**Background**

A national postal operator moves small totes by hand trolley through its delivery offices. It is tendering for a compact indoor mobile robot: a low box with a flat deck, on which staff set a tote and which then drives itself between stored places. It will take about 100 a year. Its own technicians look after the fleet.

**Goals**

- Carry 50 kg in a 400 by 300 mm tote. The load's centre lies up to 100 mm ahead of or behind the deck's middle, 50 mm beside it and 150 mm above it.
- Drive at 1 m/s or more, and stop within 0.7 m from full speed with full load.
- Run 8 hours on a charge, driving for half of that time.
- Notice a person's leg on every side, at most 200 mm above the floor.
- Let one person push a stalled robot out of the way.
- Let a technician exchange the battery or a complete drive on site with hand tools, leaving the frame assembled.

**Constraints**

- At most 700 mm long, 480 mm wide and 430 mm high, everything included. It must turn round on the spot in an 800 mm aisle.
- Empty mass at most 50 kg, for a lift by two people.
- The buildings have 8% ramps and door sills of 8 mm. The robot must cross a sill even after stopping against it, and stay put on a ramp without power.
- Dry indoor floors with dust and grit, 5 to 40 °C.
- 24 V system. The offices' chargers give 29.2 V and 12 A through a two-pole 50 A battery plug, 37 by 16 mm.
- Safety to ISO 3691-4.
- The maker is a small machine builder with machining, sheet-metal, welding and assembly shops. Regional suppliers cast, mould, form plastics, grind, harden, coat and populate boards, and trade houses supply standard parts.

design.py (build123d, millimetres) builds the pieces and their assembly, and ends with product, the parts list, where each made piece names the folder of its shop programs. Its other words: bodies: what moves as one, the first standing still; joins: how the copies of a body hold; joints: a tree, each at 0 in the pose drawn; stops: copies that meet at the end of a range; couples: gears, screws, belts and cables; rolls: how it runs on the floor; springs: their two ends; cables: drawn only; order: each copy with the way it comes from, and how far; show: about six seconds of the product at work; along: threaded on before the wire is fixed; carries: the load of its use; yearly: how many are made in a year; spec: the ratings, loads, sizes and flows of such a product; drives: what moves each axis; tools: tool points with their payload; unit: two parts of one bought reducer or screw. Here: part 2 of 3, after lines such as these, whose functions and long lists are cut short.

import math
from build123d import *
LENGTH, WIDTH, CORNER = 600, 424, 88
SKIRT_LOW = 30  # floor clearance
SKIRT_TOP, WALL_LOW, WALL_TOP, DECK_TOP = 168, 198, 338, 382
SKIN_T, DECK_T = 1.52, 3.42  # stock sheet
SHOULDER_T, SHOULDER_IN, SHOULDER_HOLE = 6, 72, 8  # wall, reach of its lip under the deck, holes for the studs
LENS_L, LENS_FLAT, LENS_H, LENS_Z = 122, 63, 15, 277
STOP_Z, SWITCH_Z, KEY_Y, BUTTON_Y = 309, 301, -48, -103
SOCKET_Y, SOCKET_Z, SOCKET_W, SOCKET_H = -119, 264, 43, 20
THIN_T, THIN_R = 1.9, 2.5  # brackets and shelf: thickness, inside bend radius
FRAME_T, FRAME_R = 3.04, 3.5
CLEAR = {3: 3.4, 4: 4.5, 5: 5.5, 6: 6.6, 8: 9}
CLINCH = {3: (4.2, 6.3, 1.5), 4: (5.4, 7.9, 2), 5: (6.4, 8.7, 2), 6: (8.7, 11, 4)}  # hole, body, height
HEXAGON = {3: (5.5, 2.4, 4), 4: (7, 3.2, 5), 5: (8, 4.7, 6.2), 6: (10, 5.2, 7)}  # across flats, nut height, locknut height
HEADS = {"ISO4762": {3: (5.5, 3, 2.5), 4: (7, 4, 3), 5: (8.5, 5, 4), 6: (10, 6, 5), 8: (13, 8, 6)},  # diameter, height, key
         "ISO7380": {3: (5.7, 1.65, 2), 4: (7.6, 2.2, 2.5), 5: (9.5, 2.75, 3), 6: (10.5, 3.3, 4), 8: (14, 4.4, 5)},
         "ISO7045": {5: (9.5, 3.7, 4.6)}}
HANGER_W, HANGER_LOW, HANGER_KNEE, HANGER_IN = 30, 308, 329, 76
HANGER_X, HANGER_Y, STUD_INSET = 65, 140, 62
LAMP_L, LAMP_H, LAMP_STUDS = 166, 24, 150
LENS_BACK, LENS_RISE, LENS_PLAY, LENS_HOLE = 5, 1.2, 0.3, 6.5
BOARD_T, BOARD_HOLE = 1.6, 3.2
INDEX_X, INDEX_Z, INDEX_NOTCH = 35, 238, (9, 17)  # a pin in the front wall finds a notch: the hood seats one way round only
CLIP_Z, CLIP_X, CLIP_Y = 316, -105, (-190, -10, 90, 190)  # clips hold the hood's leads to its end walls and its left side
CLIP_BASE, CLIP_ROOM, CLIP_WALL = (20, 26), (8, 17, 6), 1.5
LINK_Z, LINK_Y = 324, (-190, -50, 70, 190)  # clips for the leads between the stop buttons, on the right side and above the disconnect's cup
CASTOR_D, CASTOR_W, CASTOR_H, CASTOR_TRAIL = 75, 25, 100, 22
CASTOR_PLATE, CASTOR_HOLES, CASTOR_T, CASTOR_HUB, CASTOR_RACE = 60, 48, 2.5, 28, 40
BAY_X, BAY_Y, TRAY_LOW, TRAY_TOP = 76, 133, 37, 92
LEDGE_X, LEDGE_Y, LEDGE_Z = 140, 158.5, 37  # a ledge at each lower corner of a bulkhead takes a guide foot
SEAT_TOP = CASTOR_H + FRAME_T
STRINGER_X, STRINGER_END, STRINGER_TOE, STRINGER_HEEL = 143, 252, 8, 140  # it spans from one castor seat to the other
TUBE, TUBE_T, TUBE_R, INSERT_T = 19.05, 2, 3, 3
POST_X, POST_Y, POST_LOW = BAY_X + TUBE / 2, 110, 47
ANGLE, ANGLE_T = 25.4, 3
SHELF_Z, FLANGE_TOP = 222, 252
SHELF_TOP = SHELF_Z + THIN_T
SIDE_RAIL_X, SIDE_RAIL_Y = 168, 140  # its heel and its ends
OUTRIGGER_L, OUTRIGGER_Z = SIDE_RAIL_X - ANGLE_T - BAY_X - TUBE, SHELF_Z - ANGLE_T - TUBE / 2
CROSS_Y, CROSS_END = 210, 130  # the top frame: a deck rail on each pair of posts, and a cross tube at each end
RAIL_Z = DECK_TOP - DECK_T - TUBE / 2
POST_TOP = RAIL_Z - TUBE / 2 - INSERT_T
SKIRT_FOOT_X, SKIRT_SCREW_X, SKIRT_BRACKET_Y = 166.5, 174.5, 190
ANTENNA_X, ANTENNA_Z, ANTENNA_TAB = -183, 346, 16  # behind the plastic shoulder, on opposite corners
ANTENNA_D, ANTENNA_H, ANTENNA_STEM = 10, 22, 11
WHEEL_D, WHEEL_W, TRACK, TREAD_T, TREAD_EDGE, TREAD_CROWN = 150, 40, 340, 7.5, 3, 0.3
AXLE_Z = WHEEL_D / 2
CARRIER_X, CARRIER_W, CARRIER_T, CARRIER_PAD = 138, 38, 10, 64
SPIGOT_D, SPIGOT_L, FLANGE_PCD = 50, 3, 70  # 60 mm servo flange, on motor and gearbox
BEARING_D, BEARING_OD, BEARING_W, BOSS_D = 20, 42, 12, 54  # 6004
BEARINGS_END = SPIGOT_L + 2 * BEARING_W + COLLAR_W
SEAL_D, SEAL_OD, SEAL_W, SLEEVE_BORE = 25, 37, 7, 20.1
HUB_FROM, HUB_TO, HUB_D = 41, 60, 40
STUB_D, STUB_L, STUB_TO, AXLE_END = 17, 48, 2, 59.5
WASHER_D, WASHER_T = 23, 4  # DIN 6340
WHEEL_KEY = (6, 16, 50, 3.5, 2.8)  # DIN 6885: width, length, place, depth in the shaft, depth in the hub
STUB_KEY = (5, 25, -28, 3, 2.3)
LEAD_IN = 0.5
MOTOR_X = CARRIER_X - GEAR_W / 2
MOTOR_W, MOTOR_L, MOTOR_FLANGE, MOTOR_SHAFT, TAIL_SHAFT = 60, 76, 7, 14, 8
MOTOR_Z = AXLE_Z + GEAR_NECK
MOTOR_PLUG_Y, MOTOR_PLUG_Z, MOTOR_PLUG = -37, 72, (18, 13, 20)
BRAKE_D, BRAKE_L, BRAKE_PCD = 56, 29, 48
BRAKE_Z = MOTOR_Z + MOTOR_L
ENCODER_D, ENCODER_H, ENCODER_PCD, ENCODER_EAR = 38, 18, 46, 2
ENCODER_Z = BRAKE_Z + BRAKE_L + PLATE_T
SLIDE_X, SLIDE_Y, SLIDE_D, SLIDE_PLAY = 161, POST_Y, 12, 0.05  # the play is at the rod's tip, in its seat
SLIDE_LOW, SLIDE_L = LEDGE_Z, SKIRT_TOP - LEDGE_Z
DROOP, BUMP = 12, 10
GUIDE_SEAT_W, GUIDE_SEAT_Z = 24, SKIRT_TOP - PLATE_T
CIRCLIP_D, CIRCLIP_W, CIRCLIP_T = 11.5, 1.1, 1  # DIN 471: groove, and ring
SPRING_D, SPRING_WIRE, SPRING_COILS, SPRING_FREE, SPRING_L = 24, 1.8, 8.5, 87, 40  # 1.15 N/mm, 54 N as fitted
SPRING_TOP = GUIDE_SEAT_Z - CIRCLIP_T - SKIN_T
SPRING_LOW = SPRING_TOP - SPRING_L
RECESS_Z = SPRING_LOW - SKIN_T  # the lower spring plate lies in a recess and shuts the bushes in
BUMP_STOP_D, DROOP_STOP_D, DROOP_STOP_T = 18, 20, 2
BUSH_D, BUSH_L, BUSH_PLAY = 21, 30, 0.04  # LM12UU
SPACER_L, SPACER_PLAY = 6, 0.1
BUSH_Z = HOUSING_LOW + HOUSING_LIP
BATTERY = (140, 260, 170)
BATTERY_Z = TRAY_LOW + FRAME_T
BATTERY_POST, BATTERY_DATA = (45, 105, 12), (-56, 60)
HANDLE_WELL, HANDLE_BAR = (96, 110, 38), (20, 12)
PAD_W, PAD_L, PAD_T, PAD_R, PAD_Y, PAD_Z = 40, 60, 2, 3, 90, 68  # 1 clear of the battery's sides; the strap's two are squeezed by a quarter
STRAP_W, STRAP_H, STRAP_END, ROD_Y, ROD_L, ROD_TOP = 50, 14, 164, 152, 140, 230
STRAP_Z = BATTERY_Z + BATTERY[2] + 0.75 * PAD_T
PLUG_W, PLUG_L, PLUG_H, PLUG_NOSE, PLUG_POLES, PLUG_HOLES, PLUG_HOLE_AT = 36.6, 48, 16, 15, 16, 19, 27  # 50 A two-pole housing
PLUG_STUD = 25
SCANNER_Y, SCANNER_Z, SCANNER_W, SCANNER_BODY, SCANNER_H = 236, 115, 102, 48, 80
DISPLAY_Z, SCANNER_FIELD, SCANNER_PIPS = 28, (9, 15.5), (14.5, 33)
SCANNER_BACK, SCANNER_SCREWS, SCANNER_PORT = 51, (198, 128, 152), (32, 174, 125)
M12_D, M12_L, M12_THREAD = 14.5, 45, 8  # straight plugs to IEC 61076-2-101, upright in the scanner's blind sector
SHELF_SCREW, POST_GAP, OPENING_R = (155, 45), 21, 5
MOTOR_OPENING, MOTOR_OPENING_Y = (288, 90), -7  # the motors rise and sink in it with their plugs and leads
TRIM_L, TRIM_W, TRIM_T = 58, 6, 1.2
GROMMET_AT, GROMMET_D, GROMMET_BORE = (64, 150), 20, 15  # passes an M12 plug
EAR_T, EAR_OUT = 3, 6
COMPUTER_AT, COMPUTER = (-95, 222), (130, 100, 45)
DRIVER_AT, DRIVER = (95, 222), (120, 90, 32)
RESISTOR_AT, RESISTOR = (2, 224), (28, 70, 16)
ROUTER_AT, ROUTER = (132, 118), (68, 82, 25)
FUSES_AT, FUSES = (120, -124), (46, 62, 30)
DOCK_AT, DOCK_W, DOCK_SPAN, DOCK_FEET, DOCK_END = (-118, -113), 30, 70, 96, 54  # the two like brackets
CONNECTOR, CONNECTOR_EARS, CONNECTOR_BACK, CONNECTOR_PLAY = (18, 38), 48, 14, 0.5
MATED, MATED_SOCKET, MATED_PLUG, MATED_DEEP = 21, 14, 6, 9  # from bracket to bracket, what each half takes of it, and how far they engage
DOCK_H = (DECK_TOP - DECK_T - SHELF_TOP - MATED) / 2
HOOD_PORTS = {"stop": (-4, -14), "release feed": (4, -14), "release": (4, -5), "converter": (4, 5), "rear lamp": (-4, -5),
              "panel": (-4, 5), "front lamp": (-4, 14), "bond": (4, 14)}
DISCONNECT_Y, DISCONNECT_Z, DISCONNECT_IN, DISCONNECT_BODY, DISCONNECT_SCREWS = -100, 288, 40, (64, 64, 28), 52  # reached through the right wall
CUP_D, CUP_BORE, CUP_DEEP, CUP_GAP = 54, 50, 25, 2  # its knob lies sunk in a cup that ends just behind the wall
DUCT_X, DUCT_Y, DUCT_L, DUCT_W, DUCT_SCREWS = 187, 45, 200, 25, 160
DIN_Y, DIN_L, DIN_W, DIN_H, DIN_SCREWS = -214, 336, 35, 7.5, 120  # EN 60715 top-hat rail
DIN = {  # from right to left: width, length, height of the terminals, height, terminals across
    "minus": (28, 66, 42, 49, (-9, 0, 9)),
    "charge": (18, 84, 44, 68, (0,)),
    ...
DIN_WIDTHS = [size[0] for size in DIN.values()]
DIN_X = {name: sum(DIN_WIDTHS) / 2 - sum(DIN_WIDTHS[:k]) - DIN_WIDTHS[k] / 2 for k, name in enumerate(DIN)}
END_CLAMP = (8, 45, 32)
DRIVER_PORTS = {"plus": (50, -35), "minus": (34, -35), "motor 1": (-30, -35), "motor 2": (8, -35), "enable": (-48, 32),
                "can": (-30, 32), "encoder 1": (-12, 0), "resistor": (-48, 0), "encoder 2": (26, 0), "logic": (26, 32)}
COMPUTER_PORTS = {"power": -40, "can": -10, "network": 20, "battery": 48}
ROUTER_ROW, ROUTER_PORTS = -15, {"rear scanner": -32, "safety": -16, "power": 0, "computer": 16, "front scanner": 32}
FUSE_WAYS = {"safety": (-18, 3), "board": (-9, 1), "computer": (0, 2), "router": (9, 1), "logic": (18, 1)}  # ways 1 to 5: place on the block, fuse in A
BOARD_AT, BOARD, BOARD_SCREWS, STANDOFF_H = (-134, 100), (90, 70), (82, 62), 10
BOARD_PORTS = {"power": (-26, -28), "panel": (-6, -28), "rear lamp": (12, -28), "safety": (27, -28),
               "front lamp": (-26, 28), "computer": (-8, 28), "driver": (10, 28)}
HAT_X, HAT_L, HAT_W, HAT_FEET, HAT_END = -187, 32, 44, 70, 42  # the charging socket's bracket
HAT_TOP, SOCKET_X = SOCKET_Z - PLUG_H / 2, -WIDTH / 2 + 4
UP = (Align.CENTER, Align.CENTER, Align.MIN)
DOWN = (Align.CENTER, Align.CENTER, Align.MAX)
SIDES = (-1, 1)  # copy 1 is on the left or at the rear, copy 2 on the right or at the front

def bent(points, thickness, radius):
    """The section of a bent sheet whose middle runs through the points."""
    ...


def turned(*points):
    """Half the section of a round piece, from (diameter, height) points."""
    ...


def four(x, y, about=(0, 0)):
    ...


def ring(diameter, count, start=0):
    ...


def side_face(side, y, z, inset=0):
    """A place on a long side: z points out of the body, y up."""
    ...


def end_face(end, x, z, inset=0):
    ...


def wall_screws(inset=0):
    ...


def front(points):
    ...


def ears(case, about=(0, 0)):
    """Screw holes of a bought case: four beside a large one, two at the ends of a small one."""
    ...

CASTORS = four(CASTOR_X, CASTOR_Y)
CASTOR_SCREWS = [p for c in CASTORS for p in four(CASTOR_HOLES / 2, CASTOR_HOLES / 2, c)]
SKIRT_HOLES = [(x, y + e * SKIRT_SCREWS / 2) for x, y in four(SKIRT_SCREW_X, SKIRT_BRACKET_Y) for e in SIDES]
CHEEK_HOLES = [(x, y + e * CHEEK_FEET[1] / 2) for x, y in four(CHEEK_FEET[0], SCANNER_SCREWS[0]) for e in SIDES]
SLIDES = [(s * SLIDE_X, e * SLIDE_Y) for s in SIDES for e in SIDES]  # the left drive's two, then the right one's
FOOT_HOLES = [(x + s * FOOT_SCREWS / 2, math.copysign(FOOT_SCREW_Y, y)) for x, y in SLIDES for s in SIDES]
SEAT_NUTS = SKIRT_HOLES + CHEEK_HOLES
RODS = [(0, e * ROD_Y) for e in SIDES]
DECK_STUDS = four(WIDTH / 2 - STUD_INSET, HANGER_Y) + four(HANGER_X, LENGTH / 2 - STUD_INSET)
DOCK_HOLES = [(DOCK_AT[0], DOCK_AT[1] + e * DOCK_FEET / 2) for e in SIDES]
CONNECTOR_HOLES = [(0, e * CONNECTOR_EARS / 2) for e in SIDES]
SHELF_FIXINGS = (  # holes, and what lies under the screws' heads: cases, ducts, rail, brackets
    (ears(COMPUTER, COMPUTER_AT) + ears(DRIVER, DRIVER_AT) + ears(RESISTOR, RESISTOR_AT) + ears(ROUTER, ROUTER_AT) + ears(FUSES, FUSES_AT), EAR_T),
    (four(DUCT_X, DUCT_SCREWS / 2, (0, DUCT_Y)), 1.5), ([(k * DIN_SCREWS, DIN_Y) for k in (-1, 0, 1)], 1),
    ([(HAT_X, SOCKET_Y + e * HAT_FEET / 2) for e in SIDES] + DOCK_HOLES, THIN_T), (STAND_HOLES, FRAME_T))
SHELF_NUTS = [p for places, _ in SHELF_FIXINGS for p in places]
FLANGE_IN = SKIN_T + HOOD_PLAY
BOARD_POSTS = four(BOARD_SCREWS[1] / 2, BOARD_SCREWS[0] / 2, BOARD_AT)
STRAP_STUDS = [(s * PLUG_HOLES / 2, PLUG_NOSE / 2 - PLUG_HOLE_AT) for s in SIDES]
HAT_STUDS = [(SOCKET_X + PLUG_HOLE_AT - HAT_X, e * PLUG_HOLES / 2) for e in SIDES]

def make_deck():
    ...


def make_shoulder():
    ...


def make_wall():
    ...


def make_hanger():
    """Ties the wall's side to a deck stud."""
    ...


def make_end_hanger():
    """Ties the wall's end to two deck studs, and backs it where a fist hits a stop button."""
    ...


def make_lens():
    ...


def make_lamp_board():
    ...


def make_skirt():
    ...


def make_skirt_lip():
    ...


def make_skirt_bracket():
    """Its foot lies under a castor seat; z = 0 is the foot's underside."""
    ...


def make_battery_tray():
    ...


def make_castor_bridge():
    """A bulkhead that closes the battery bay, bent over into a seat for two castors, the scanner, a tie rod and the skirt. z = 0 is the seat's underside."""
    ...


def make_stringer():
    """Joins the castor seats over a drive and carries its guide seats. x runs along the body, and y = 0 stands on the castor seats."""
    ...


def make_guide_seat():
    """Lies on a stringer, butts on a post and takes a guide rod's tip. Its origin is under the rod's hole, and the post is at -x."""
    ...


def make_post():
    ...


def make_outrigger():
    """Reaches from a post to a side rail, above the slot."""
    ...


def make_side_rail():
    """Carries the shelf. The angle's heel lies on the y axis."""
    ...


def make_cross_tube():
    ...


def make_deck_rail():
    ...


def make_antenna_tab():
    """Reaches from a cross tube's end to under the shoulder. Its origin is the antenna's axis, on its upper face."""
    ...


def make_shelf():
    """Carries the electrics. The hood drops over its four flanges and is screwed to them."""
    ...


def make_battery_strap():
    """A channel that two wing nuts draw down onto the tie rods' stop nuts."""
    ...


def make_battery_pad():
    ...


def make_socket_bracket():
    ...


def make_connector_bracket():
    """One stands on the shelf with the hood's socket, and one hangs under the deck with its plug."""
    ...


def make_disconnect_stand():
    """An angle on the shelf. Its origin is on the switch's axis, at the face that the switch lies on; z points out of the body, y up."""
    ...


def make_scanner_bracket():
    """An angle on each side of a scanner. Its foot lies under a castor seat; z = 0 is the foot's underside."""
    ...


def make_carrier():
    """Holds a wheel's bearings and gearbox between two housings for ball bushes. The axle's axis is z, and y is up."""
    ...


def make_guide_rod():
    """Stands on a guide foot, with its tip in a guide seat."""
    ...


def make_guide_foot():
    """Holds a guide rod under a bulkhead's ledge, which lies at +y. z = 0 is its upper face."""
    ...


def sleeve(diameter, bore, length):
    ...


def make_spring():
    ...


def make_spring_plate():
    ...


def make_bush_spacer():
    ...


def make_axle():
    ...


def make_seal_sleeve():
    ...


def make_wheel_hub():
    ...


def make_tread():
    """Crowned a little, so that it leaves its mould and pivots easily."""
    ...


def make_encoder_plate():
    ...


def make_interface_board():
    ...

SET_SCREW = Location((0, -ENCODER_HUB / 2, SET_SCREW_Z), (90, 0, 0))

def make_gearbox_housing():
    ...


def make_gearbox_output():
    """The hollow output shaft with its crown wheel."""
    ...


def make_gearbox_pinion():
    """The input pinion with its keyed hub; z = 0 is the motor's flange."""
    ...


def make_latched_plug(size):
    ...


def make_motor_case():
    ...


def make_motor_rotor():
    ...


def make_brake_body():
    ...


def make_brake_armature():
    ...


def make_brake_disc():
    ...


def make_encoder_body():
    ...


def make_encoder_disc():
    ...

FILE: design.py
def make_bearing_inner():
    with BuildPart() as inner:
        Cylinder(13.5, BEARING_W, align=UP)
        Hole(BEARING_D / 2)
        chamfer(inner.edges().filter_by(GeomType.CIRCLE).group_by(SortBy.RADIUS)[0], 0.6)
    return inner.part


def make_bearing_outer():
    with BuildPart() as outer:
        revolve(turned((27.1, 0.3), (35, 0.3), (35, 0), (BEARING_OD, 0), (BEARING_OD, BEARING_W), (35, BEARING_W), (35, BEARING_W - 0.3), (27.1, BEARING_W - 0.3)), Axis.Z)
        chamfer(outer.edges().filter_by(GeomType.CIRCLE).group_by(SortBy.RADIUS)[-1], 0.6)
    return outer.part


def make_seal():
    """Its lip faces the floor's dirt, at +z."""
    with BuildPart() as seal:
        revolve(turned((SEAL_OD, 0), (SEAL_OD, SEAL_W), (34, SEAL_W), (34, 2), (29.5, 2), (29.5, 6.5), (28, 6.5), (SEAL_D - 0.1, 5), (28, 2), (28, 0)), Axis.Z)
    return seal.part


def make_ball_bush():
    with BuildPart() as bush:
        add(sleeve(BUSH_D, SLIDE_D + BUSH_PLAY, BUSH_L))
        chamfer(bush.edges().filter_by(GeomType.CIRCLE), LEAD_IN)
    return bush.part


def make_rubber_stop(diameter, length):
    """It grips its guide rod."""
    return sleeve(diameter, SLIDE_D - 0.3, length)


def make_key(width, length):
    with BuildPart() as key:
        with BuildSketch():
            SlotOverall(length, width)
        extrude(amount=width)
    return key.part


def make_circlip():
    with BuildPart() as clip:
        with BuildSketch():
            with Locations((0, 0.4)):
                Circle(CIRCLIP_D / 2 + 1.5)
            with Locations((-3.4, -6.7), (3.4, -6.7)):
                Rectangle(3.4, 3.6)
                Circle(0.85, mode=Mode.SUBTRACT)
            Circle(CIRCLIP_D / 2, mode=Mode.SUBTRACT)
            Rectangle(3.4, CIRCLIP_D, align=(Align.CENTER, Align.MAX), mode=Mode.SUBTRACT)
        extrude(amount=CIRCLIP_T)
    return clip.part


# ---- Bought castor: its origin is on the plate's top and the wheel trails at -y
CASTOR_AXLE = Location((0, -CASTOR_TRAIL, CASTOR_D / 2 - CASTOR_H), (0, 90, 0))
CASTOR_CROWN = -11.5


def make_castor_plate():
    with BuildPart() as plate:
        with BuildSketch():
            RectangleRounded(CASTOR_PLATE, CASTOR_PLATE, 6)
            with GridLocations(CASTOR_HOLES, CASTOR_HOLES, 2, 2):
                Circle(CLEAR[6] / 2, mode=Mode.SUBTRACT)
        extrude(amount=-CASTOR_T)
        revolve(turned((0, -CASTOR_T), (30, -CASTOR_T), (37, -6.9), (10, -6.9), (10, CASTOR_CROWN - 2.1), (15, CASTOR_CROWN - 2.1), (11, CASTOR_CROWN - 4.5), (0, CASTOR_CROWN - 4.5)), Axis.Z)  # race and king pin
    return plate.part


def make_castor_fork():
    leg, axle = CASTOR_HUB / 2 + 1, CASTOR_D / 2 - CASTOR_H
    with BuildPart() as fork:
        extrude(Plane.XZ * bent([(-leg, -CASTOR_H), (-leg, CASTOR_CROWN - 1), (leg, CASTOR_CROWN - 1), (leg, -CASTOR_H)], 2, 3), amount=CASTOR_D, both=True)
        with BuildSketch(Plane.YZ) as side:
            Polygon((CASTOR_RACE / 2, CASTOR_CROWN), (-CASTOR_RACE / 2, CASTOR_CROWN), (-CASTOR_TRAIL - 10, axle - 9), (8 - CASTOR_TRAIL, axle - 9), (CASTOR_RACE / 2, CASTOR_CROWN - 9), align=None)
            fillet(side.vertices().group_by(Axis.Y)[0], 7)
        extrude(amount=CASTOR_HUB, both=True, mode=Mode.INTERSECT)
        with Locations((0, 0, CASTOR_CROWN)):
            Cone(CASTOR_RACE / 2, 18.5, 4.5, align=UP)
            Hole(5.1, 6)
        with Locations(CASTOR_AXLE):
            Cylinder(3, 2 * leg)
            with Locations((0, 0, -leg - 2), (0, 0, leg + 2)):
                Cylinder(5, 2)
    return fork.part


def make_castor_wheel():
    w, hub = CASTOR_W / 2, CASTOR_HUB / 2 - 0.2
    half = [(6.1, hub), (18, hub), (18, 5), (52, 5), (54, w), (CASTOR_D - 7, w), (CASTOR_D, w - 3.5)]
    with BuildPart() as wheel:
        revolve(turned(*half, *[(d, -z) for d, z in reversed(half)]), Axis.Z)
    return wheel.part


# ---- Bought scanner: its origin is under the optical axis, and it looks along +y
def scanner_plan(inset=0):
    half, front = SCANNER_W / 2 - inset, 50 - inset
    with BuildSketch() as outline:
        with BuildLine():
            ThreePointArc((half, front - 9), (0, front), (-half, front - 9))
            Polyline((-half, front - 9), (-half, inset - SCANNER_BACK), (half, inset - SCANNER_BACK), (half, front - 9))
        make_face()
        fillet(outline.vertices(), 7)
    return outline.sketch


SCANNER_THREADS = [(s, SCANNER_SCREWS[0] - SCANNER_Y, z - SCANNER_Z) for s in SIDES for z in SCANNER_SCREWS[1:]]


def make_scanner_housing():
    with BuildPart() as housing:
        extrude(scanner_plan(), amount=SCANNER_BODY, dir=(0, 0, 1))
        chamfer(housing.edges().group_by(Axis.Z)[-1], 1)
        with BuildSketch(Plane.XZ):  # sunk field under the display
            with Locations((0, DISPLAY_Z)):
                RectangleRounded(*SCANNER_FIELD, 1, align=(Align.CENTER, Align.MAX))
        extrude(amount=-SCANNER_W / 2, mode=Mode.SUBTRACT)
        extrude(scanner_plan(0.3), amount=SCANNER_BODY - 1, dir=(0, 0, 1))
        with Locations((0, 50, DISPLAY_Z)):
            Box(24, 2, 10, mode=Mode.SUBTRACT)  # display
        with Locations(*[Location((s * SCANNER_W / 2, y, z), (0, 90, 0)) for s, y, z in SCANNER_THREADS]):
            Hole(2.5, 9)
    return housing.part


def make_scanner_head():
    top = SCANNER_H - SCANNER_BODY
    with BuildPart() as head:
        extrude(scanner_plan(4.5), amount=2, dir=(0, 0, 1))
        revolve(turned((0, 2), (86, 2), (83, 4), (66, 5), (80, top - 5), (84, top - 5), (84, top - 1), (82, top), (0, top)), Axis.Z)
        with Locations(*[(x, y, 2) for x, y in four(38, 31)]):
            Cylinder(2.2, 0.8, align=UP)  # screw heads
        with Locations(*[(x, y, 2) for x, y in front(four(*SCANNER_PIPS))]):
            Cylinder(1.2, 3.3, align=UP)  # pips on the window's foot
    return head.part


def make_scanner_plug():
    """The scanner's connection block, with two M12 sockets that face up: supply with safety outputs, and network."""
    x, y, z = SCANNER_PORT
    with BuildPart() as plug:
        with Locations((0, -SCANNER_BACK)):
            Box(2 * x + 20, SCANNER_Y - SCANNER_BACK - y + 9, z - SCANNER_Z, align=(Align.CENTER, Align.MAX, Align.MIN))
        with Locations(*[(s * x, y - SCANNER_Y, z - SCANNER_Z) for s in SIDES]):
            Cylinder(6, M12_THREAD, align=UP)
    return plug.part


def make_sensor_plug():
    with BuildPart() as plug:
        revolve(turned((12, 0), (M12_D, 0), (M12_D, 14), (13, 15), (13, M12_L - 10), (8, M12_L), (0, M12_L), (0, M12_THREAD + 1), (12, M12_THREAD + 1)), Axis.Z)
    return plug.part


# ---- Bought panel switches: z = 0 is the wall's outer face
STOP_COLLAR, STOP_HEAD, STOP_RISE, STOP_TRAVEL, STOP_DEEP = 6, 30, 31, 5, 47
BUTTON_TRAVEL, SWITCH_DEEP, BEZEL_H = 3, 30, 2


def make_stop_body():
    with BuildPart() as body:
        revolve(turned((0, -13), (22, -13), (22, 0), (29.5, 0), (29.5, 2), (27, 3), (27, STOP_COLLAR), (20.2, STOP_COLLAR), (20.2, -STOP_TRAVEL), (0, -STOP_TRAVEL)), Axis.Z)
    return body.part


def make_stop_head():
    with BuildPart() as head:
        with Locations((0, 0, STOP_COLLAR + STOP_TRAVEL)):
            Cylinder(STOP_HEAD / 2, STOP_RISE - STOP_COLLAR - STOP_TRAVEL, align=UP)
        fillet(head.edges().group_by(Axis.Z)[-1], 2.5)
        Cylinder(10, STOP_COLLAR + STOP_TRAVEL, align=UP)
    return head.part


def make_stop_contacts():
    with BuildPart() as contacts:
        with Locations((0, 0, -13)):
            Box(29, 29, 6, align=DOWN)
            with GridLocations(0, 10, 1, 3):
                Box(38, 9.7, STOP_DEEP - 13, align=DOWN)
    return contacts.part


def make_switch_body(thread, bezel, core, depth):
    with BuildPart() as body:
        revolve(turned((0, -SWITCH_DEEP), (thread - 2, -SWITCH_DEEP), (thread - 2, -16), (thread, -16), (thread, 0), (bezel, 0), (bezel, 1), (bezel - 2.5, BEZEL_H),
                       (core + 2.5, BEZEL_H), (core + 2.5, BEZEL_H - 0.4), (core + 0.2, BEZEL_H - 0.4), (core + 0.2, -depth), (0, -depth)), Axis.Z)
    return body.part


def make_button_cap():
    with BuildPart() as cap:
        with Locations((0, 0, BEZEL_H)):
            Cylinder(7.5, 4, align=DOWN)
    return cap.part


def make_key_barrel():
    with BuildPart() as barrel:
        with Locations((0, 0, BEZEL_H)):
            Cylinder(7.5, 16, align=DOWN)
        with Locations((0, 1.2, BEZEL_H)):
            Box(1.8, 6.5, 13, align=DOWN, mode=Mode.SUBTRACT)  # keyway
    return barrel.part


def make_panel_nut(thread, flats):
    with BuildPart() as nut:
        with BuildSketch():
            RegularPolygon(flats / 2, 6, major_radius=False)
            Circle(thread / 2, mode=Mode.SUBTRACT)
        extrude(amount=-3)
    return nut.part


def make_power_plug():
    """Two-pole housing that mates with its like. The mouth is at y = 0 and faces +y."""
    with BuildPart() as plug:
        Box(PLUG_W, PLUG_L, PLUG_H, align=(Align.CENTER, Align.MAX, Align.CENTER))
        Box(PLUG_W, PLUG_NOSE, PLUG_H / 2, align=(Align.CENTER, Align.MAX, Align.MAX), mode=Mode.SUBTRACT)
        Box(PLUG_W - 3, PLUG_NOSE, PLUG_H / 2 - 1.5, align=(Align.CENTER, Align.MAX, Align.MIN), mode=Mode.SUBTRACT)  # shroud
        with GridLocations(PLUG_POLES + 1, 0, 2, 1):  # a tongue for each contact
            Box(PLUG_POLES - 0.5, PLUG_NOSE, PLUG_H / 2 - 1.6, align=(Align.CENTER, Align.MAX, Align.MAX))
            Box(PLUG_POLES - 5, PLUG_NOSE, PLUG_H / 4, align=(Align.CENTER, Align.MAX, Align.MAX), mode=Mode.SUBTRACT)
            with Locations((0, -4, 1.6 - PLUG_H / 2)):
                Box(5, 3, 1)  # detent
            with Locations((0, 4 - PLUG_NOSE, PLUG_H / 2 - 1.5)):
                Box(5.4, 3.2, 1.2, mode=Mode.SUBTRACT)
        with Locations(*[(s * PLUG_HOLES / 2, -PLUG_HOLE_AT) for s in SIDES]):
            Hole(1.8)
    return plug.part


# ---- Bought electrics
def make_battery():
    x, y, height = BATTERY_POST
    with BuildPart() as battery:
        Box(*BATTERY, align=UP)
        fillet(battery.edges(), 5)
        with Locations((-x, y, BATTERY[2]), (x, y, BATTERY[2])):
            Cylinder(9, height, align=UP)  # covered posts
        with Locations((0, 0, BATTERY[2])):  # sunk carrying handle
            Box(*HANDLE_WELL, align=DOWN, mode=Mode.SUBTRACT)
            Box(HANDLE_BAR[0], HANDLE_WELL[1], HANDLE_BAR[1], align=DOWN)
    return battery.part


def cased(case):
    """A case on a flange with screw holes."""
    width, length, height = case
    reach = 2 * (EAR_OUT + 5)
    with BuildPart() as unit:
        with BuildSketch():
            RectangleRounded(*((width + reach, length) if width > length else (width, length + reach)), 3)
            with Locations(*ears(case)):
                Circle(CLEAR[4] / 2, mode=Mode.SUBTRACT)
        extrude(amount=EAR_T)
        with BuildSketch():
            RectangleRounded(width, length, 3)
        extrude(amount=height)
    return unit.part


PORT_Z = 16  # sockets in the computer's side


def make_computer():
    width, length, height = COMPUTER
    with BuildPart() as computer:
        add(cased(COMPUTER))
        with Locations((0, 0, height)):
            with GridLocations(9, 0, 13, 1):
                Box(5.5, length, 9, align=DOWN, mode=Mode.SUBTRACT)  # cooling fins
        with Locations(*[(x, -length / 2, PORT_Z) for x in COMPUTER_PORTS.values()]):
            Box(14, 6, 11, mode=Mode.SUBTRACT)
    return computer.part


def make_motor_controller():
    with BuildPart() as controller:
        add(cased(DRIVER))
        with Locations(*[(x, y, DRIVER[2]) for x, y in DRIVER_PORTS.values()]):
            Box(13, 11, 6, mode=Mode.SUBTRACT)  # keyed sockets
    return controller.part


def make_router():
    with BuildPart() as router:
        add(cased(ROUTER))
        with Locations(*[(ROUTER_ROW, y, ROUTER[2]) for y in ROUTER_PORTS.values()]):
            Box(13, 11, 6, mode=Mode.SUBTRACT)  # keyed sockets
    return router.part


def make_antenna():
    """A stub on a stud, from whose end its lead leaves."""
    with BuildPart() as antenna:
        revolve(turned((0, -ANTENNA_STEM), (6, -ANTENNA_STEM), (6, 0), (ANTENNA_D, 0), (ANTENNA_D, 5), (8, 7), (7, ANTENNA_H - 1), (5, ANTENNA_H), (0, ANTENNA_H)), Axis.Z)
    return antenna.part


def connector_half(front):
    """z = 0 lies on the bracket; the leads come in from behind it."""
    with BuildPart() as half:
        with BuildSketch():
            RectangleRounded(CONNECTOR[0], CONNECTOR_EARS + 10, 3)
            with Locations(*CONNECTOR_HOLES):
                Circle(CLEAR[3] / 2, mode=Mode.SUBTRACT)
        extrude(amount=EAR_T)
        with Locations((0, 0, -CONNECTOR_BACK)):
            Box(*CONNECTOR, CONNECTOR_BACK + front, align=UP)
    return half.part


def make_hood_socket():
    """Its insert floats in the flange, and a funnel leads the plug in."""
    with BuildPart() as socket:
        add(connector_half(MATED_SOCKET))
        with BuildSketch(Plane.XY.offset(MATED_SOCKET)):
            Rectangle(*[size - 1.8 for size in CONNECTOR])
        extrude(amount=-1.5, taper=45, mode=Mode.SUBTRACT)
        with Locations((0, 0, MATED_SOCKET)):
            Box(*[size - 4.8 for size in CONNECTOR], MATED_DEEP + 1, align=DOWN, mode=Mode.SUBTRACT)
    return socket.part


def make_hood_plug():
    with BuildPart() as plug:
        add(connector_half(MATED_PLUG))
        Box(*[size - 5 for size in CONNECTOR], MATED - MATED_SOCKET + MATED_DEEP, align=UP)
        chamfer(plug.edges().group_by(Axis.Z)[-1], 1.5)
    return plug.part


def make_cable_clip():
    """z = 0 is the wall's inner face, z points inward, and the leads run along x."""
    length, height, depth = CLIP_ROOM
    with BuildPart() as clip:
        with BuildSketch():
            RectangleRounded(*CLIP_BASE, 2)
        extrude(amount=CLIP_WALL)
        Box(length, height + 2 * CLIP_WALL, depth + 2 * CLIP_WALL, align=UP)
        with Locations((0, 0, CLIP_WALL)):
            Box(length, height, depth, align=UP, mode=Mode.SUBTRACT)
    return clip.part


def make_edge_trim():
    """The sheet's edge is the x axis, and the sheet lies at +y."""
    with BuildPart() as trim:
        with BuildSketch(Plane.YZ) as section:
            with Locations((-TRIM_T, THIN_T / 2)):
                RectangleRounded(TRIM_W + TRIM_T, THIN_T + 2 * TRIM_T, 1, align=(Align.MIN, Align.CENTER))
            Rectangle(TRIM_W, THIN_T, align=Align.MIN, mode=Mode.SUBTRACT)
        extrude(section.sketch, amount=TRIM_L / 2, both=True)
    return trim.part


def make_fuse_block():
    with BuildPart() as block:
        add(cased(FUSES))
        with Locations(*[(x, 2, FUSES[2]) for x, _ in FUSE_WAYS.values()]):
            Box(5, 19, 5, align=UP)  # blade fuses
    return block.part


CUP_TOP = DISCONNECT_IN - SKIN_T - CUP_GAP
KNOB_Z = CUP_TOP - CUP_DEEP


def make_disconnect_body():
    """Its cup stands through the stand; z = 0 is the face that is screwed to it."""
    with BuildPart() as switch:
        with BuildSketch():
            RectangleRounded(*DISCONNECT_BODY[:2], 4)
        extrude(amount=-DISCONNECT_BODY[2])
        with GridLocations(DISCONNECT_SCREWS, DISCONNECT_SCREWS, 2, 2):
            Hole(2, 9)
        revolve(turned((0, 0), (CUP_D, 0), (CUP_D, CUP_TOP), (CUP_BORE, CUP_TOP), (CUP_BORE, KNOB_Z), (12.2, KNOB_Z), (12.2, KNOB_Z - 5.9),
                       (20.2, KNOB_Z - 5.9), (20.2, KNOB_Z - 10), (0, KNOB_Z - 10)), Axis.Z)
    return switch.part


def make_disconnect_knob():
    with BuildPart() as knob:
        revolve(turned((0, -10), (20, -10), (20, -6), (12, -6), (12, 0.2), (38, 0.2), (36, 9), (0, 9)), Axis.Z)
        with Locations((0, 0, 9)):
            Box(9, 34, 14, align=UP)
    return knob.part


def make_din_rail():
    with BuildPart() as rail:
        extrude(Plane.YZ * bent([(-DIN_W / 2, DIN_H - 0.5), (-13, DIN_H - 0.5), (-13, 0.5), (13, 0.5), (13, DIN_H - 0.5), (DIN_W / 2, DIN_H - 0.5)], 1, 0.8), amount=DIN_L / 2, both=True)
        with GridLocations(DIN_SCREWS, 0, 3, 1):
            Hole(CLEAR[4] / 2)
    return rail.part


def rail_profile(length, *top):
    """The side of a thing with a spring clip for the top-hat rail, whose top is z = 0; top is half of its upper outline."""
    half = [(DIN_W / 2, 0), (DIN_W / 2, -1), (DIN_W / 2 - 0.6, -1), (DIN_W / 2 - 0.6, -3), (length / 2, -3), *top]
    with BuildSketch(Plane.YZ) as profile:
        Polygon(*half, *[(-y, z) for y, z in reversed(half)], align=None)
    return profile.sketch


def make_din_device(name):
    width, length, shoulder, height, poles = DIN[name]
    with BuildPart() as device:
        extrude(rail_profile(length, (length / 2, shoulder), (length / 2 - 16, shoulder), (length / 2 - 16, height)), amount=width / 2 - 0.1, both=True)
        with Locations(*[(x, e * (length / 2 - 8), shoulder) for x in poles for e in SIDES]):
            Hole(3, 3)  # terminals
        with Locations((0, 0, height)):
            Box(width - 8, 12, 4, align=UP)  # lever or indicator
    return device.part


def make_end_clamp():
    width, length, height = END_CLAMP
    with BuildPart() as clamp:
        extrude(rail_profile(length, (length / 2, height / 2), (length / 4, height)), amount=width / 2, both=True)
    return clamp.part


def make_duct():
    with BuildPart() as duct:
        Box(DUCT_W, DUCT_L, DUCT_W, align=UP)
        with Locations((0, 0, 1.5)):
            Box(DUCT_W - 3, DUCT_L, DUCT_W, align=UP, mode=Mode.SUBTRACT)
        with Locations((0, 0, 9)):
            with GridLocations(0, 20, 1, 9):
                Box(DUCT_W, 8, DUCT_W, align=UP, mode=Mode.SUBTRACT)
        with GridLocations(0, DUCT_SCREWS, 1, 2):
            Hole(CLEAR[4] / 2)
    return duct.part


def make_grommet():
    with BuildPart() as grommet:
        revolve(turned((GROMMET_BORE, 2), (GROMMET_D + 5, 2), (GROMMET_D + 5, 0), (GROMMET_D, 0), (GROMMET_D, -THIN_T), (GROMMET_D + 1.5, -THIN_T),
                       (GROMMET_D - 1, -THIN_T - 3), (GROMMET_BORE, -THIN_T - 3)), Axis.Z)
    return grommet.part


# ---- Standard fasteners
def make_screw(standard, d, length):
    head, height, key = HEADS[standard][d]
    with BuildPart() as screw:
        crown = {"ISO4762": [(head, 0.9 * height), (0.9 * head, height)],
                 "ISO7380": [(head, 0.15 * height), (0.85 * head, 0.55 * height), (0.5 * head, height)],
                 "ISO7045": [(head, 0.45 * height), (0.85 * head, 0.75 * height), (0.6 * head, height)]}[standard]
        revolve(turned((0, -length), (0.8 * d, -length), (d, 0.1 * d - length), (d, 0), (head, 0), *crown, (0, height)), Axis.Z)
        with BuildSketch(Plane.XY.offset(height)):
            if standard == "ISO7045":
                Rectangle(key, 1.1)
                Rectangle(1.1, key)
            else:
                RegularPolygon(key / 2, 6, major_radius=False)
        extrude(amount=-0.6 * height, mode=Mode.SUBTRACT)
    return screw.part


def make_set_screw(d, length):
    with BuildPart() as screw:
        revolve(turned((0, -length), (0.76 * d, -length), (d, 0.12 * d - length), (d, 0), (0, 0)), Axis.Z)
        with BuildSketch():
            RegularPolygon(d / 4, 6, major_radius=False)
        extrude(amount=-0.4 * d, mode=Mode.SUBTRACT)
    return screw.part


def make_nut(d, locking=False):
    flats, height, tall = HEXAGON[d]
    with BuildPart() as nut:
        with BuildSketch():
            RegularPolygon(flats / 2, 6, major_radius=False)
        extrude(amount=height)
        if locking:
            Cylinder(0.46 * flats, tall, align=UP)
        Hole(d / 2)
    return nut.part


def make_wing_nut():
    """DIN 315, M6."""
    with BuildPart() as nut:
        Cone(6, 4.8, 7.8, align=UP)
        with BuildSketch(Plane.XZ):
            Polygon((4.5, 2.8), (5.6, 2.8), (15, 13.8), (10.2, 15.6), (4.5, 7.8), align=None)
            mirror(about=Plane.YZ)
        extrude(amount=1.2, both=True)
        Hole(3)
    return nut.part


def make_tie_rod():
    with BuildPart() as rod:
        Cylinder(3, ROD_L, align=DOWN)
        chamfer(rod.edges().group_by(Axis.Z)[0], 0.6)
    return rod.part


def make_washer(diameter, thickness):
    with BuildPart() as washer:
        Cylinder(diameter / 2, thickness, align=UP)
        Hole(4.2)
    return washer.part


def make_clinch_nut(d):
    hole, body, height = CLINCH[d]
    with BuildPart() as nut:
        revolve(turned((d, -0.9), (hole, -0.9), (hole, 0), (body, 0), (body, height), (d, height)), Axis.Z)
    return nut.part


def make_standoff():
    with BuildPart() as standoff:
        Cylinder(CLINCH[3][0] / 2, STANDOFF_H, align=UP)
        Hole(1.5)
    return standoff.part

def make_clinch_stud(d, length):
    """Its head sinks flush into the sheet."""
    with BuildPart() as stud:
        revolve(turned((0, 0), (d, 0), (d, length - 0.4), (d - 0.8, length), (0, length)), Axis.Z)
    return stud.part


def make_weld_stud(d, length):
    with BuildPart() as stud:
        revolve(turned((0, 0), (d + 1.5, 0), (d + 1.5, 1), (d, 1), (d, length - 0.4), (d - 0.8, length), (0, length)), Axis.Z)
    return stud.part


def make_tube_insert():
    with BuildPart() as insert:
        with BuildSketch():
            RectangleRounded(TUBE, TUBE, TUBE_R)
        extrude(amount=INSERT_T)
        with BuildSketch():
            RectangleRounded(TUBE - 2 * TUBE_T - 0.2, TUBE - 2 * TUBE_T - 0.2, 2)
        extrude(amount=-12)
        Hole(4)
    return insert.part


# ---- Places
FLIP = Rot(180, 0, 0)
ENDS = (Rot(0, 0, 180), Location())
DRIVES = [Plane((s * CARRIER_X, 0, AXLE_Z), (0, s, 0), (s, 0, 0)).location for s in SIDES]  # z outward, y up
GUIDES = [Pos(x, y) * Rot(0, 0, 180 * (y < 0)) for x, y in SLIDES]  # y toward the bulkhead
MOTORS = [Pos(s * MOTOR_X, 0) for s in SIDES]
LAMPS = [end_face(e, 0, LENS_Z, SKIN_T) for e in SIDES]
SCANNERS = [end * Pos(0, SCANNER_Y, SCANNER_Z) for end in ENDS]
HANGERS = [Pos(x, y, HANGER_KNEE) * Rot(0, 0, math.copysign(90, x)) for x, y in four(WIDTH / 2, HANGER_Y)]
HAT = Pos(HAT_X, SOCKET_Y)
STOPS = [end_face(e, 0, STOP_Z) for e in SIDES]
BUTTON, KEY = side_face(-1, BUTTON_Y, SWITCH_Z), side_face(-1, KEY_Y, SWITCH_Z)
DISCONNECT = side_face(1, DISCONNECT_Y, DISCONNECT_Z, DISCONNECT_IN)
DOCKS = [Pos(*DOCK_AT, SHELF_TOP), Pos(*DOCK_AT, DECK_TOP - DECK_T) * Rot(0, 180, 0)]
CLIPS = ([end_face(e, CLIP_X, CLIP_Z, SKIN_T) * FLIP for e in SIDES] + [side_face(-1, y, CLIP_Z, SKIN_T) * FLIP for y in CLIP_Y]
         + [end_face(e, -CLIP_X, LINK_Z, SKIN_T) * FLIP for e in SIDES] + [side_face(1, y, LINK_Z, SKIN_T) * FLIP for y in LINK_Y])
ANTENNAS = [end * Pos(ANTENNA_X, CROSS_Y, ANTENNA_Z) for end in ENDS]
TRIMS = [Pos(x, y, SHELF_Z) * Rot(0, 0, 180 * (y < 0)) for x, y in four(MOTOR_X + 1, MOTOR_OPENING[1] / 2, (0, MOTOR_OPENING_Y))]
PADS = ([end * Pos(0, PAD_Y, STRAP_Z - PAD_T) for end in ENDS] + [end * Pos(0, BAY_Y, PAD_Z) * Rot(90, 0, 90) for end in ENDS]
        + [end * Pos(BAY_X - FRAME_T, s * PAD_Y, PAD_Z) * Rot(0, -90, 0) for end in ENDS for s in SIDES])  # under the strap, on the bulkheads, in the tray
PLUG_Z = STRAP_Z + THIN_T + PLUG_H / 2
BOARD_Z = SHELF_Z + STANDOFF_H
DIN_Z = SHELF_TOP + DIN_H
ON_BOARD = Pos(*BOARD_AT, BOARD_Z) * Rot(0, 0, -90)


def at(points, z, turn=Location()):
    return [Pos(x, y, z) * turn for x, y in points]


def within(places, *inner):
    return [place * each for place in places for each in inner]


def copies(shape, places):
    return [place * shape for place in places]


def on_rail(name):
    return Pos(DIN_X[name], DIN_Y, DIN_Z) * make_din_device(name)


def keyed(key, diameter):
    return Plane((diameter / 2 - key[3], 0, key[2]), (0, 0, 1), (1, 0, 0)).location


if __name__ == "__main__":
    m5_button, m5_short, m5_clinch, lens = make_screw("ISO7380", 5, 10), make_screw("ISO7380", 5, 8), make_clinch_nut(5), make_lens()
    m3_button, m4_button, m6_clinch, m6_nut, plug = make_screw("ISO7380", 3, 6), make_screw("ISO7380", 4, 8), make_clinch_nut(6), make_nut(6), make_power_plug()
    m4_locknut = make_nut(4, locking=True)
    assembly = Compound(children=[
        Pos(Z=TRAY_LOW) * make_battery_tray(),  # Battery tray-1
        *copies(make_castor_bridge(), within(ENDS, Pos(Z=CASTOR_H))),  # Castor bridge
        *copies(make_stringer(), within(ENDS, Plane((STRINGER_X - FRAME_T / 2, 0, SEAT_TOP), (0, 1, 0), (1, 0, 0)).location)),  # Stringer
        *copies(make_post(), within(ENDS, *[Pos(POST_X, e * POST_Y, POST_LOW) for e in SIDES])),  # Post
        *copies(make_tube_insert(), within(ENDS, *[Pos(POST_X, e * POST_Y, POST_TOP) for e in SIDES])),  # Tube insert
        *copies(make_guide_seat(), within(ENDS, *[Pos(SLIDE_X, e * SLIDE_Y, GUIDE_SEAT_Z) for e in SIDES])),  # Guide seat
        *copies(make_outrigger(), within(ENDS, *[Pos(BAY_X + TUBE + OUTRIGGER_L / 2, e * POST_Y, OUTRIGGER_Z) for e in SIDES])),  # Outrigger
        *copies(make_side_rail(), within(ENDS, Pos(SIDE_RAIL_X, 0, SHELF_Z) * Rot(0, 180, 0))),  # Side rail
        *copies(m6_clinch, at(CASTOR_SCREWS, SEAT_TOP)),  # Castor nut
        *copies(m5_clinch, at(FOOT_HOLES, LEDGE_Z + FRAME_T)),  # Ledge nut
        *copies(m5_clinch, at(SEAT_NUTS, SEAT_TOP)),  # Seat nut
        *copies(m6_clinch, at(RODS, CASTOR_H, FLIP)),  # Anchor nut
        *copies(m5_clinch, at(four(*SHELF_SCREW), SHELF_Z - ANGLE_T, FLIP)),  # Rail nut
        *copies(make_deck_rail(), within(ENDS, Pos(POST_X, 0, RAIL_Z))),  # Deck rail
        *copies(make_cross_tube(), within(ENDS, Pos(0, CROSS_Y, RAIL_Z))),  # Cross tube
        *copies(make_screw("ISO4762", 8, 16), at(four(POST_X, POST_Y), POST_TOP + INSERT_T + TUBE_T)),  # Top frame screw
        *copies(make_antenna_tab(), ANTENNAS),  # Antenna tab
        *copies(make_antenna(), ANTENNAS),  # Antenna
        *copies(m6_nut, within(ANTENNAS, Pos(Z=-FRAME_T) * FLIP)),  # Antenna nut

        *copies(make_castor_plate(), at(CASTORS, CASTOR_H)),  # Castor plate
        *copies(make_castor_fork(), at(CASTORS, CASTOR_H)),  # Castor fork
        *copies(make_castor_wheel(), at(CASTORS, CASTOR_H, CASTOR_AXLE)),  # Castor wheel
        *copies(make_screw("ISO7380", 6, 12), at(CASTOR_SCREWS, CASTOR_H - CASTOR_T, FLIP)),  # Castor screw

        *copies(make_carrier(), DRIVES),  # Carrier
        *copies(make_ball_bush(), at(SLIDES, BUSH_Z) + at(SLIDES, BUSH_Z + BUSH_L + SPACER_L)),  # Ball bush
        *copies(make_bush_spacer(), at(SLIDES, BUSH_Z + BUSH_L)),  # Bush spacer
        *copies(make_spring_plate(), at(SLIDES, RECESS_Z) + at(SLIDES, SPRING_TOP)),  # Spring plate
        *copies(make_spring(), at(SLIDES, SPRING_LOW)),  # Spring
        *copies(make_guide_rod(), at(SLIDES, SLIDE_LOW)),  # Guide rod
        *copies(make_rubber_stop(BUMP_STOP_D, SPRING_L - BUMP), at(SLIDES, SPRING_LOW + BUMP)),  # Bump stop
        *copies(make_rubber_stop(DROOP_STOP_D, DROOP_STOP_T), at(SLIDES, SLIDE_LOW)),  # Droop stop
        *copies(make_circlip(), within(GUIDES, Pos(Z=GUIDE_SEAT_Z - CIRCLIP_T))),  # Circlip
        *copies(make_guide_foot(), within(GUIDES, Pos(Z=LEDGE_Z))),  # Guide foot
        *copies(make_screw("ISO7380", 6, 16), at(SLIDES, LEDGE_Z - FRAME_T, FLIP)),  # Guide screw
        *copies(m5_button, at(FOOT_HOLES, LEDGE_Z - FRAME_T, FLIP)),  # Foot screw
        *copies(make_axle(), DRIVES),  # Axle
        *copies(make_bearing_inner(), within(DRIVES, Pos(Z=SPIGOT_L), Pos(Z=BEARINGS_END - BEARING_W))),  # Bearing inner ring
        *copies(make_bearing_outer(), within(DRIVES, Pos(Z=SPIGOT_L), Pos(Z=BEARINGS_END - BEARING_W))),  # Bearing outer ring
        *copies(make_seal(), within(DRIVES, Pos(Z=CARRIER_W - SEAL_W))),  # Shaft seal
        *copies(make_seal_sleeve(), within(DRIVES, Pos(Z=BEARINGS_END))),  # Seal sleeve
        *copies(make_key(*WHEEL_KEY[:2]), within(DRIVES, keyed(WHEEL_KEY, BEARING_D))),  # Wheel key
        *copies(make_key(*STUB_KEY[:2]), within(DRIVES, keyed(STUB_KEY, STUB_D))),  # Gearbox key
        *copies(make_wheel_hub(), DRIVES),  # Wheel hub
        *copies(make_tread(), within(DRIVES, Pos(Z=TRACK / 2 - CARRIER_X))),  # Tread
        *copies(make_washer(WASHER_D, WASHER_T), within(DRIVES, Pos(Z=HUB_TO))),  # Wheel washer
        *copies(make_screw("ISO7380", 8, 16), within(DRIVES, Pos(Z=HUB_TO + WASHER_T))),  # Wheel screw
        *copies(make_gearbox_housing(), DRIVES),  # Gearbox housing
        *copies(make_gearbox_output(), DRIVES),  # Gearbox output
        *copies(make_gearbox_pinion(), within(MOTORS, Pos(Z=MOTOR_Z))),  # Gearbox pinion
        *copies(make_screw("ISO4762", 5, 20), within(DRIVES, *at(ring(FLANGE_PCD, 4, 45), CARRIER_T))),  # Gearbox screw
        *copies(make_motor_case(), within(MOTORS, Pos(Z=MOTOR_Z))),  # Motor case
        *copies(make_motor_rotor(), within(MOTORS, Pos(Z=MOTOR_Z))),  # Motor rotor
        *copies(make_screw("ISO4762", 4, 16), within(MOTORS, *at(ring(FLANGE_PCD, 4, 45), MOTOR_Z + MOTOR_FLANGE))),  # Motor screw
        *copies(make_latched_plug(MOTOR_PLUG), within(MOTORS, Pos(0, MOTOR_PLUG_Y, MOTOR_Z + MOTOR_PLUG_Z))),  # Motor plug
        *copies(make_brake_body(), within(MOTORS, Pos(Z=BRAKE_Z))),  # Brake body
        *copies(make_brake_armature(), within(MOTORS, Pos(Z=BRAKE_Z))),  # Brake armature
        *copies(make_brake_disc(), within(MOTORS, Pos(Z=BRAKE_Z))),  # Brake disc
        *copies(make_encoder_plate(), within(MOTORS, Pos(Z=BRAKE_Z + BRAKE_L))),  # Encoder plate
        *copies(make_screw("ISO4762", 3, 40), within(MOTORS, *at(ring(BRAKE_PCD, 3, 90), ENCODER_Z))),  # Brake screw
        *copies(make_encoder_body(), within(MOTORS, Pos(Z=ENCODER_Z))),  # Encoder body
        *copies(make_encoder_disc(), within(MOTORS, Pos(Z=ENCODER_Z))),  # Encoder disc
        *copies(m3_button, within(MOTORS, *at(ring(ENCODER_PCD, 2), ENCODER_Z + ENCODER_EAR))),  # Encoder screw
        *copies(make_set_screw(3, 4), within(MOTORS, Pos(Z=ENCODER_Z) * SET_SCREW)),  # Set screw

        Pos(Z=BATTERY_Z) * make_battery(),  # Battery-1
        Pos(Z=STRAP_Z) * make_battery_strap(),  # Battery strap-1
        *copies(make_battery_pad(), PADS),  # Battery pad
        *copies(make_tie_rod(), at(RODS, ROD_TOP)),  # Tie rod
        *copies(m6_nut, at(RODS, SEAT_TOP) + at(RODS, STRAP_Z - HEXAGON[6][1], FLIP) + at(RODS, STRAP_Z, FLIP)),  # Rod nut
        *copies(make_wing_nut(), at(RODS, STRAP_Z + THIN_T)),  # Wing nut
        *copies(plug, [Pos(0, PLUG_NOSE / 2, PLUG_Z), Pos(0, -PLUG_NOSE / 2, PLUG_Z) * FLIP]),  # Battery plug
        *copies(make_clinch_stud(3, PLUG_STUD), at(STRAP_STUDS, STRAP_Z) + within([HAT], *at(HAT_STUDS, HAT_TOP - THIN_T))),  # Plug stud
        *copies(make_nut(3, locking=True), at(STRAP_STUDS, PLUG_Z + PLUG_H / 2) + within([HAT], *at(HAT_STUDS, HAT_TOP + PLUG_H))),  # Plug nut

        *copies(make_scanner_bracket(), [Pos(0, y, CASTOR_H - FRAME_T) * Rot(0, 0, 180 * (x < 0)) for x, y in four(1, SCANNER_SCREWS[0])]),  # Scanner bracket
        *copies(make_scanner_housing(), SCANNERS),  # Scanner housing
        *copies(make_scanner_head(), within(SCANNERS, Pos(Z=SCANNER_BODY))),  # Scanner head
        *copies(make_scanner_plug(), SCANNERS),  # Scanner plug
        *copies(make_sensor_plug(), at(four(*SCANNER_PORT[:2]), SCANNER_PORT[2])),  # Sensor plug
        *copies(m5_button, within(SCANNERS, *[Location((s * (SCANNER_W / 2 + FRAME_T), y, z), (0, s * 90, 0)) for s, y, z in SCANNER_THREADS])),  # Scanner screw
        *copies(m5_button, at(CHEEK_HOLES, CASTOR_H - FRAME_T, FLIP)),  # Bracket screw

        Pos(Z=SKIRT_LOW) * make_skirt(),  # Skirt-1
        Pos(Z=SKIRT_TOP) * make_skirt_lip(),  # Skirt lip-1
        *copies(make_skirt_bracket(), [Pos(x, y, CASTOR_H - FRAME_T) * Rot(0, 0, 180 * (x < 0)) for x, y in four(SKIRT_SCREW_X, SKIRT_BRACKET_Y)]),  # Skirt bracket
        *copies(m5_button, at(SKIRT_HOLES, CASTOR_H - FRAME_T, FLIP)),  # Skirt screw

        Pos(Z=SHELF_Z) * make_shelf(),  # Shelf-1
        *copies(m5_short, at(four(*SHELF_SCREW), SHELF_TOP)),  # Shelf screw
        *copies(m5_clinch, within(wall_screws(FLANGE_IN + THIN_T), FLIP)),  # Wall nut
        *copies(make_clinch_nut(4), at(SHELF_NUTS, SHELF_Z, FLIP)),  # Shelf nut
        *copies(m4_button, [place for holes, grip in SHELF_FIXINGS for place in at(holes, SHELF_TOP + grip)]),  # Device screw
        *copies(make_grommet(), at(four(*GROMMET_AT), SHELF_TOP)),  # Grommet
        *copies(make_edge_trim(), TRIMS),  # Edge trim
        *copies(make_duct(), at([(s * DUCT_X, DUCT_Y) for s in SIDES], SHELF_TOP)),  # Cable duct
        Pos(*COMPUTER_AT, SHELF_TOP) * make_computer(),  # Computer-1
        Pos(*DRIVER_AT, SHELF_TOP) * make_motor_controller(),  # Motor controller-1
        Pos(*ROUTER_AT, SHELF_TOP) * make_router(),  # Router-1
        Pos(*RESISTOR_AT, SHELF_TOP) * cased(RESISTOR),  # Braking resistor-1
        Pos(*FUSES_AT, SHELF_TOP) * make_fuse_block(),  # Fuse block-1
        *copies(make_connector_bracket(), DOCKS),  # Connector bracket
        *copies(make_clinch_nut(3), within(DOCKS, *at(CONNECTOR_HOLES, DOCK_H - THIN_T, FLIP))),  # Connector nut
        DOCKS[0] * Pos(Z=DOCK_H) * make_hood_socket(),  # Hood socket-1
        DOCKS[1] * Pos(Z=DOCK_H) * make_hood_plug(),  # Hood plug-1
        *copies(make_screw("ISO7380", 3, 8), within(DOCKS, *at(CONNECTOR_HOLES, DOCK_H + EAR_T))),  # Connector screw
        DISCONNECT * make_disconnect_stand(),  # Disconnect stand-1
        DISCONNECT * make_disconnect_body(),  # Disconnect body-1
        DISCONNECT * Pos(Z=KNOB_Z) * make_disconnect_knob(),  # Disconnect knob-1
        *copies(make_screw("ISO7380", 4, 10), within([DISCONNECT], *at(four(DISCONNECT_SCREWS / 2, DISCONNECT_SCREWS / 2), FRAME_T))),  # Disconnect screw
        Pos(0, DIN_Y, SHELF_TOP) * make_din_rail(),  # Device rail-1
        on_rail("minus"),  # Minus block-1
        on_rail("charge"),  # Charge breaker-1
        on_rail("diode"),  # Charge module-1
        on_rail("main"),  # Main breaker-1
        on_rail("first"),  # Contactor-1
        on_rail("second"),  # Contactor-2
        on_rail("precharge"),  # Precharge resistor-1
        on_rail("control"),  # Control breaker-1
        on_rail("converter"),  # Converter-1
        on_rail("release"),  # Release relay-1
        on_rail("safety"),  # Safety controller-1
        *copies(make_end_clamp(), at([(s * (sum(DIN_WIDTHS) + END_CLAMP[0]) / 2, DIN_Y) for s in SIDES], DIN_Z)),  # End clamp
        *copies(make_standoff(), at(BOARD_POSTS, SHELF_Z)),  # Standoff
        ON_BOARD * make_interface_board(),  # Interface board-1
        *copies(m3_button, at(BOARD_POSTS, BOARD_Z + BOARD_T)),  # Board screw
        HAT * Pos(Z=SHELF_TOP) * make_socket_bracket(),  # Socket bracket-1
        Pos(SOCKET_X, SOCKET_Y, SOCKET_Z) * Rot(0, 0, 90) * plug,  # Charging socket-1

        Pos(Z=WALL_LOW) * make_wall(),  # Wall-1
        *copies(make_hanger(), HANGERS),  # Hanger
        *copies(make_end_hanger(), within(ENDS, Pos(0, LENGTH / 2, HANGER_KNEE) * Rot(0, 0, 180))),  # End hanger
        Pos(Z=DECK_TOP) * make_shoulder(),  # Shoulder-1
        Pos(Z=DECK_TOP) * make_deck(),  # Deck-1
        *copies(make_weld_stud(5, 12), at(DECK_STUDS, DECK_TOP - DECK_T, FLIP)),  # Deck stud
        *copies(make_nut(5, locking=True), at(DECK_STUDS, DECK_TOP - SHOULDER_T - THIN_T, FLIP)),  # Deck nut
        *copies(make_screw("ISO7045", 5, 8), wall_screws()),  # Wall screw
        LAMPS[0] * lens,  # Rear lens-1
        LAMPS[1] * lens,  # Front lens-1
        *copies(make_lamp_board(), within(LAMPS, Pos(Z=-LENS_BACK - BOARD_T))),  # Lamp board
        *copies(make_weld_stud(4, 16), within(LAMPS, *at(ring(LAMP_STUDS, 2), 0, FLIP))),  # Lamp stud
        *copies(m4_locknut, within(LAMPS, *at(ring(LAMP_STUDS, 2), -LENS_BACK - BOARD_T, FLIP))),  # Lamp nut
        *copies(make_weld_stud(4, 10), at(DOCK_HOLES, DECK_TOP - DECK_T, FLIP)),  # Bracket stud
        *copies(m4_locknut, at(DOCK_HOLES, DECK_TOP - DECK_T - THIN_T, FLIP)),  # Bracket nut
        *copies(make_cable_clip(), CLIPS),  # Cable clip
        end_face(1, INDEX_X, INDEX_Z, SKIN_T) * FLIP * make_weld_stud(5, 10),  # Index pin-1
        *copies(make_stop_body(), STOPS),  # Stop body
        *copies(make_stop_head(), STOPS),  # Stop head
        *copies(make_panel_nut(22, 26), within(STOPS, Pos(Z=-SKIN_T - THIN_T))),  # Stop nut
        *copies(make_stop_contacts(), STOPS),  # Stop contacts
        BUTTON * make_switch_body(22, 25, 15, 2 + BUTTON_TRAVEL),  # Button body-1
        BUTTON * make_button_cap(),  # Button cap-1
        BUTTON * Pos(Z=-SKIN_T) * make_panel_nut(22, 25),  # Button nut-1
        KEY * make_switch_body(19, 22, 15, 14),  # Key switch body-1
        KEY * make_key_barrel(),  # Key barrel-1
        KEY * Pos(Z=-SKIN_T) * make_panel_nut(19, 22),  # Key switch nut-1
    ])


# ---- Names of copies
def named(piece, *numbers):
    return [f"{piece}-{n}" for n in numbers]


def every(piece, count, first=1):
    return named(piece, *range(first, first + count))


def share(piece, k, count):
    """The count copies that belong to side, end or castor k."""
    return every(piece, count, (k - 1) * count + 1)


def one(k, *pieces):
    return [f"{piece}-{k}" for piece in pieces]


DRIVE_SIDES = ((1, -1, "left"), (2, 1, "right"))
CASTOR_NAMES = ("rear left", "rear right", "front left", "front right")


# ---- Harness: the leads are drawn without their small plugs, ferrules, ring terminals and ties
def lead(d, colour, *corners, start_on="frame", carried=0):
    """A cable along straight runs between the corners, with round bends. Its start, and so many bends after it, ride on a body."""
    points = [Vector(*p) for p in corners]
    ways = [(b - a).normalized() for a, b in zip(points, points[1:])]
    through = [(start_on, points[0], ways[0])]
    for k, (corner, way_in, way_out) in enumerate(zip(points[1:], ways, ways[1:])):
        reach, body = 3.1 * d * math.tan(math.radians(way_in.get_angle(way_out)) / 2), start_on if k < carried else "frame"
        through += [(body, corner - way_in * reach, way_in), (body, corner + way_out * reach, way_out)]
    through.append(("frame", points[-1], ways[-1]))
    through = [p for p, before in zip(through, [None] + through) if not before or (p[1] - before[1]).length > 1]
    return {"d": d, "finish": f"{colour} plastic", "through": [[body, list(p), list(way)] for body, p, way in through]}


def over(point, z):
    return (point[0], point[1], z)


def arch(a, z, b, *via):
    """Corners of a lead that rises from one terminal to height z, passes the places via and drops into another."""
    return a, *[over(p, z) for p in (a, *via, b)], b


def sideways(a, b, *via):
    """Corners of a lead that rises from one terminal to the height of another, and enters that from the side."""
    return arch(a, b[2], b, *via)[:-1]


def ducted(a, side, lane, enter, leave, b, via_in=(), via_out=()):
    """Corners from terminal a through a duct to terminal b. lane: outward and upward in the duct; enter, leave: y and height."""
    x, low = side * (DUCT_X + lane[0]), SHELF_TOP + lane[1]
    return *arch(a, enter[1], (x, enter[0], low), *via_in), *arch((x, leave[0], low), leave[1], b, *via_out)


def terminal(name, pole, end):
    """On a rail device: end is 1 toward the battery, -1 toward the wall."""
    _, length, shoulder, _, poles = DIN[name]
    return (DIN_X[name] + poles[pole], DIN_Y + end * (length / 2 - 8), DIN_Z + shoulder - 3)


def driver(port):
    return (DRIVER_AT[0] + DRIVER_PORTS[port][0], DRIVER_AT[1] + DRIVER_PORTS[port][1], SHELF_TOP + DRIVER[2] - 3)


def board(port):
    return tuple((ON_BOARD * Pos(*BOARD_PORTS[port], BOARD_T)).position)


def computer(port, out=-3):
    return (COMPUTER_AT[0] + COMPUTER_PORTS[port], COMPUTER_AT[1] - COMPUTER[1] / 2 - out, SHELF_TOP + PORT_Z)


def router(port):
    return (ROUTER_AT[0] + ROUTER_ROW, ROUTER_AT[1] + ROUTER_PORTS[port], SHELF_TOP + ROUTER[2] - 3)


def on_fuses(x, y):
    return (FUSES_AT[0] + x, FUSES_AT[1] + y, SHELF_TOP + FUSES[2])


def fuse(way):
    return on_fuses(FUSE_WAYS[way][0], 24)


def pole_of(half, port):
    """At the back of the hood's socket (0) or plug (1)."""
    return (DOCK_AT[0] + HOOD_PORTS[port][0], DOCK_AT[1] + HOOD_PORTS[port][1], (DOCKS[half] * Pos(Z=DOCK_H - CONNECTOR_BACK)).position.Z)


def from_socket(port, *corners):
    """Leads the corners on from under the hood's socket."""
    return pole_of(0, port), over(pole_of(0, port), corners[0][2]), *corners


def into_plug(port, z):
    return over(pole_of(1, port), z), pole_of(1, port)
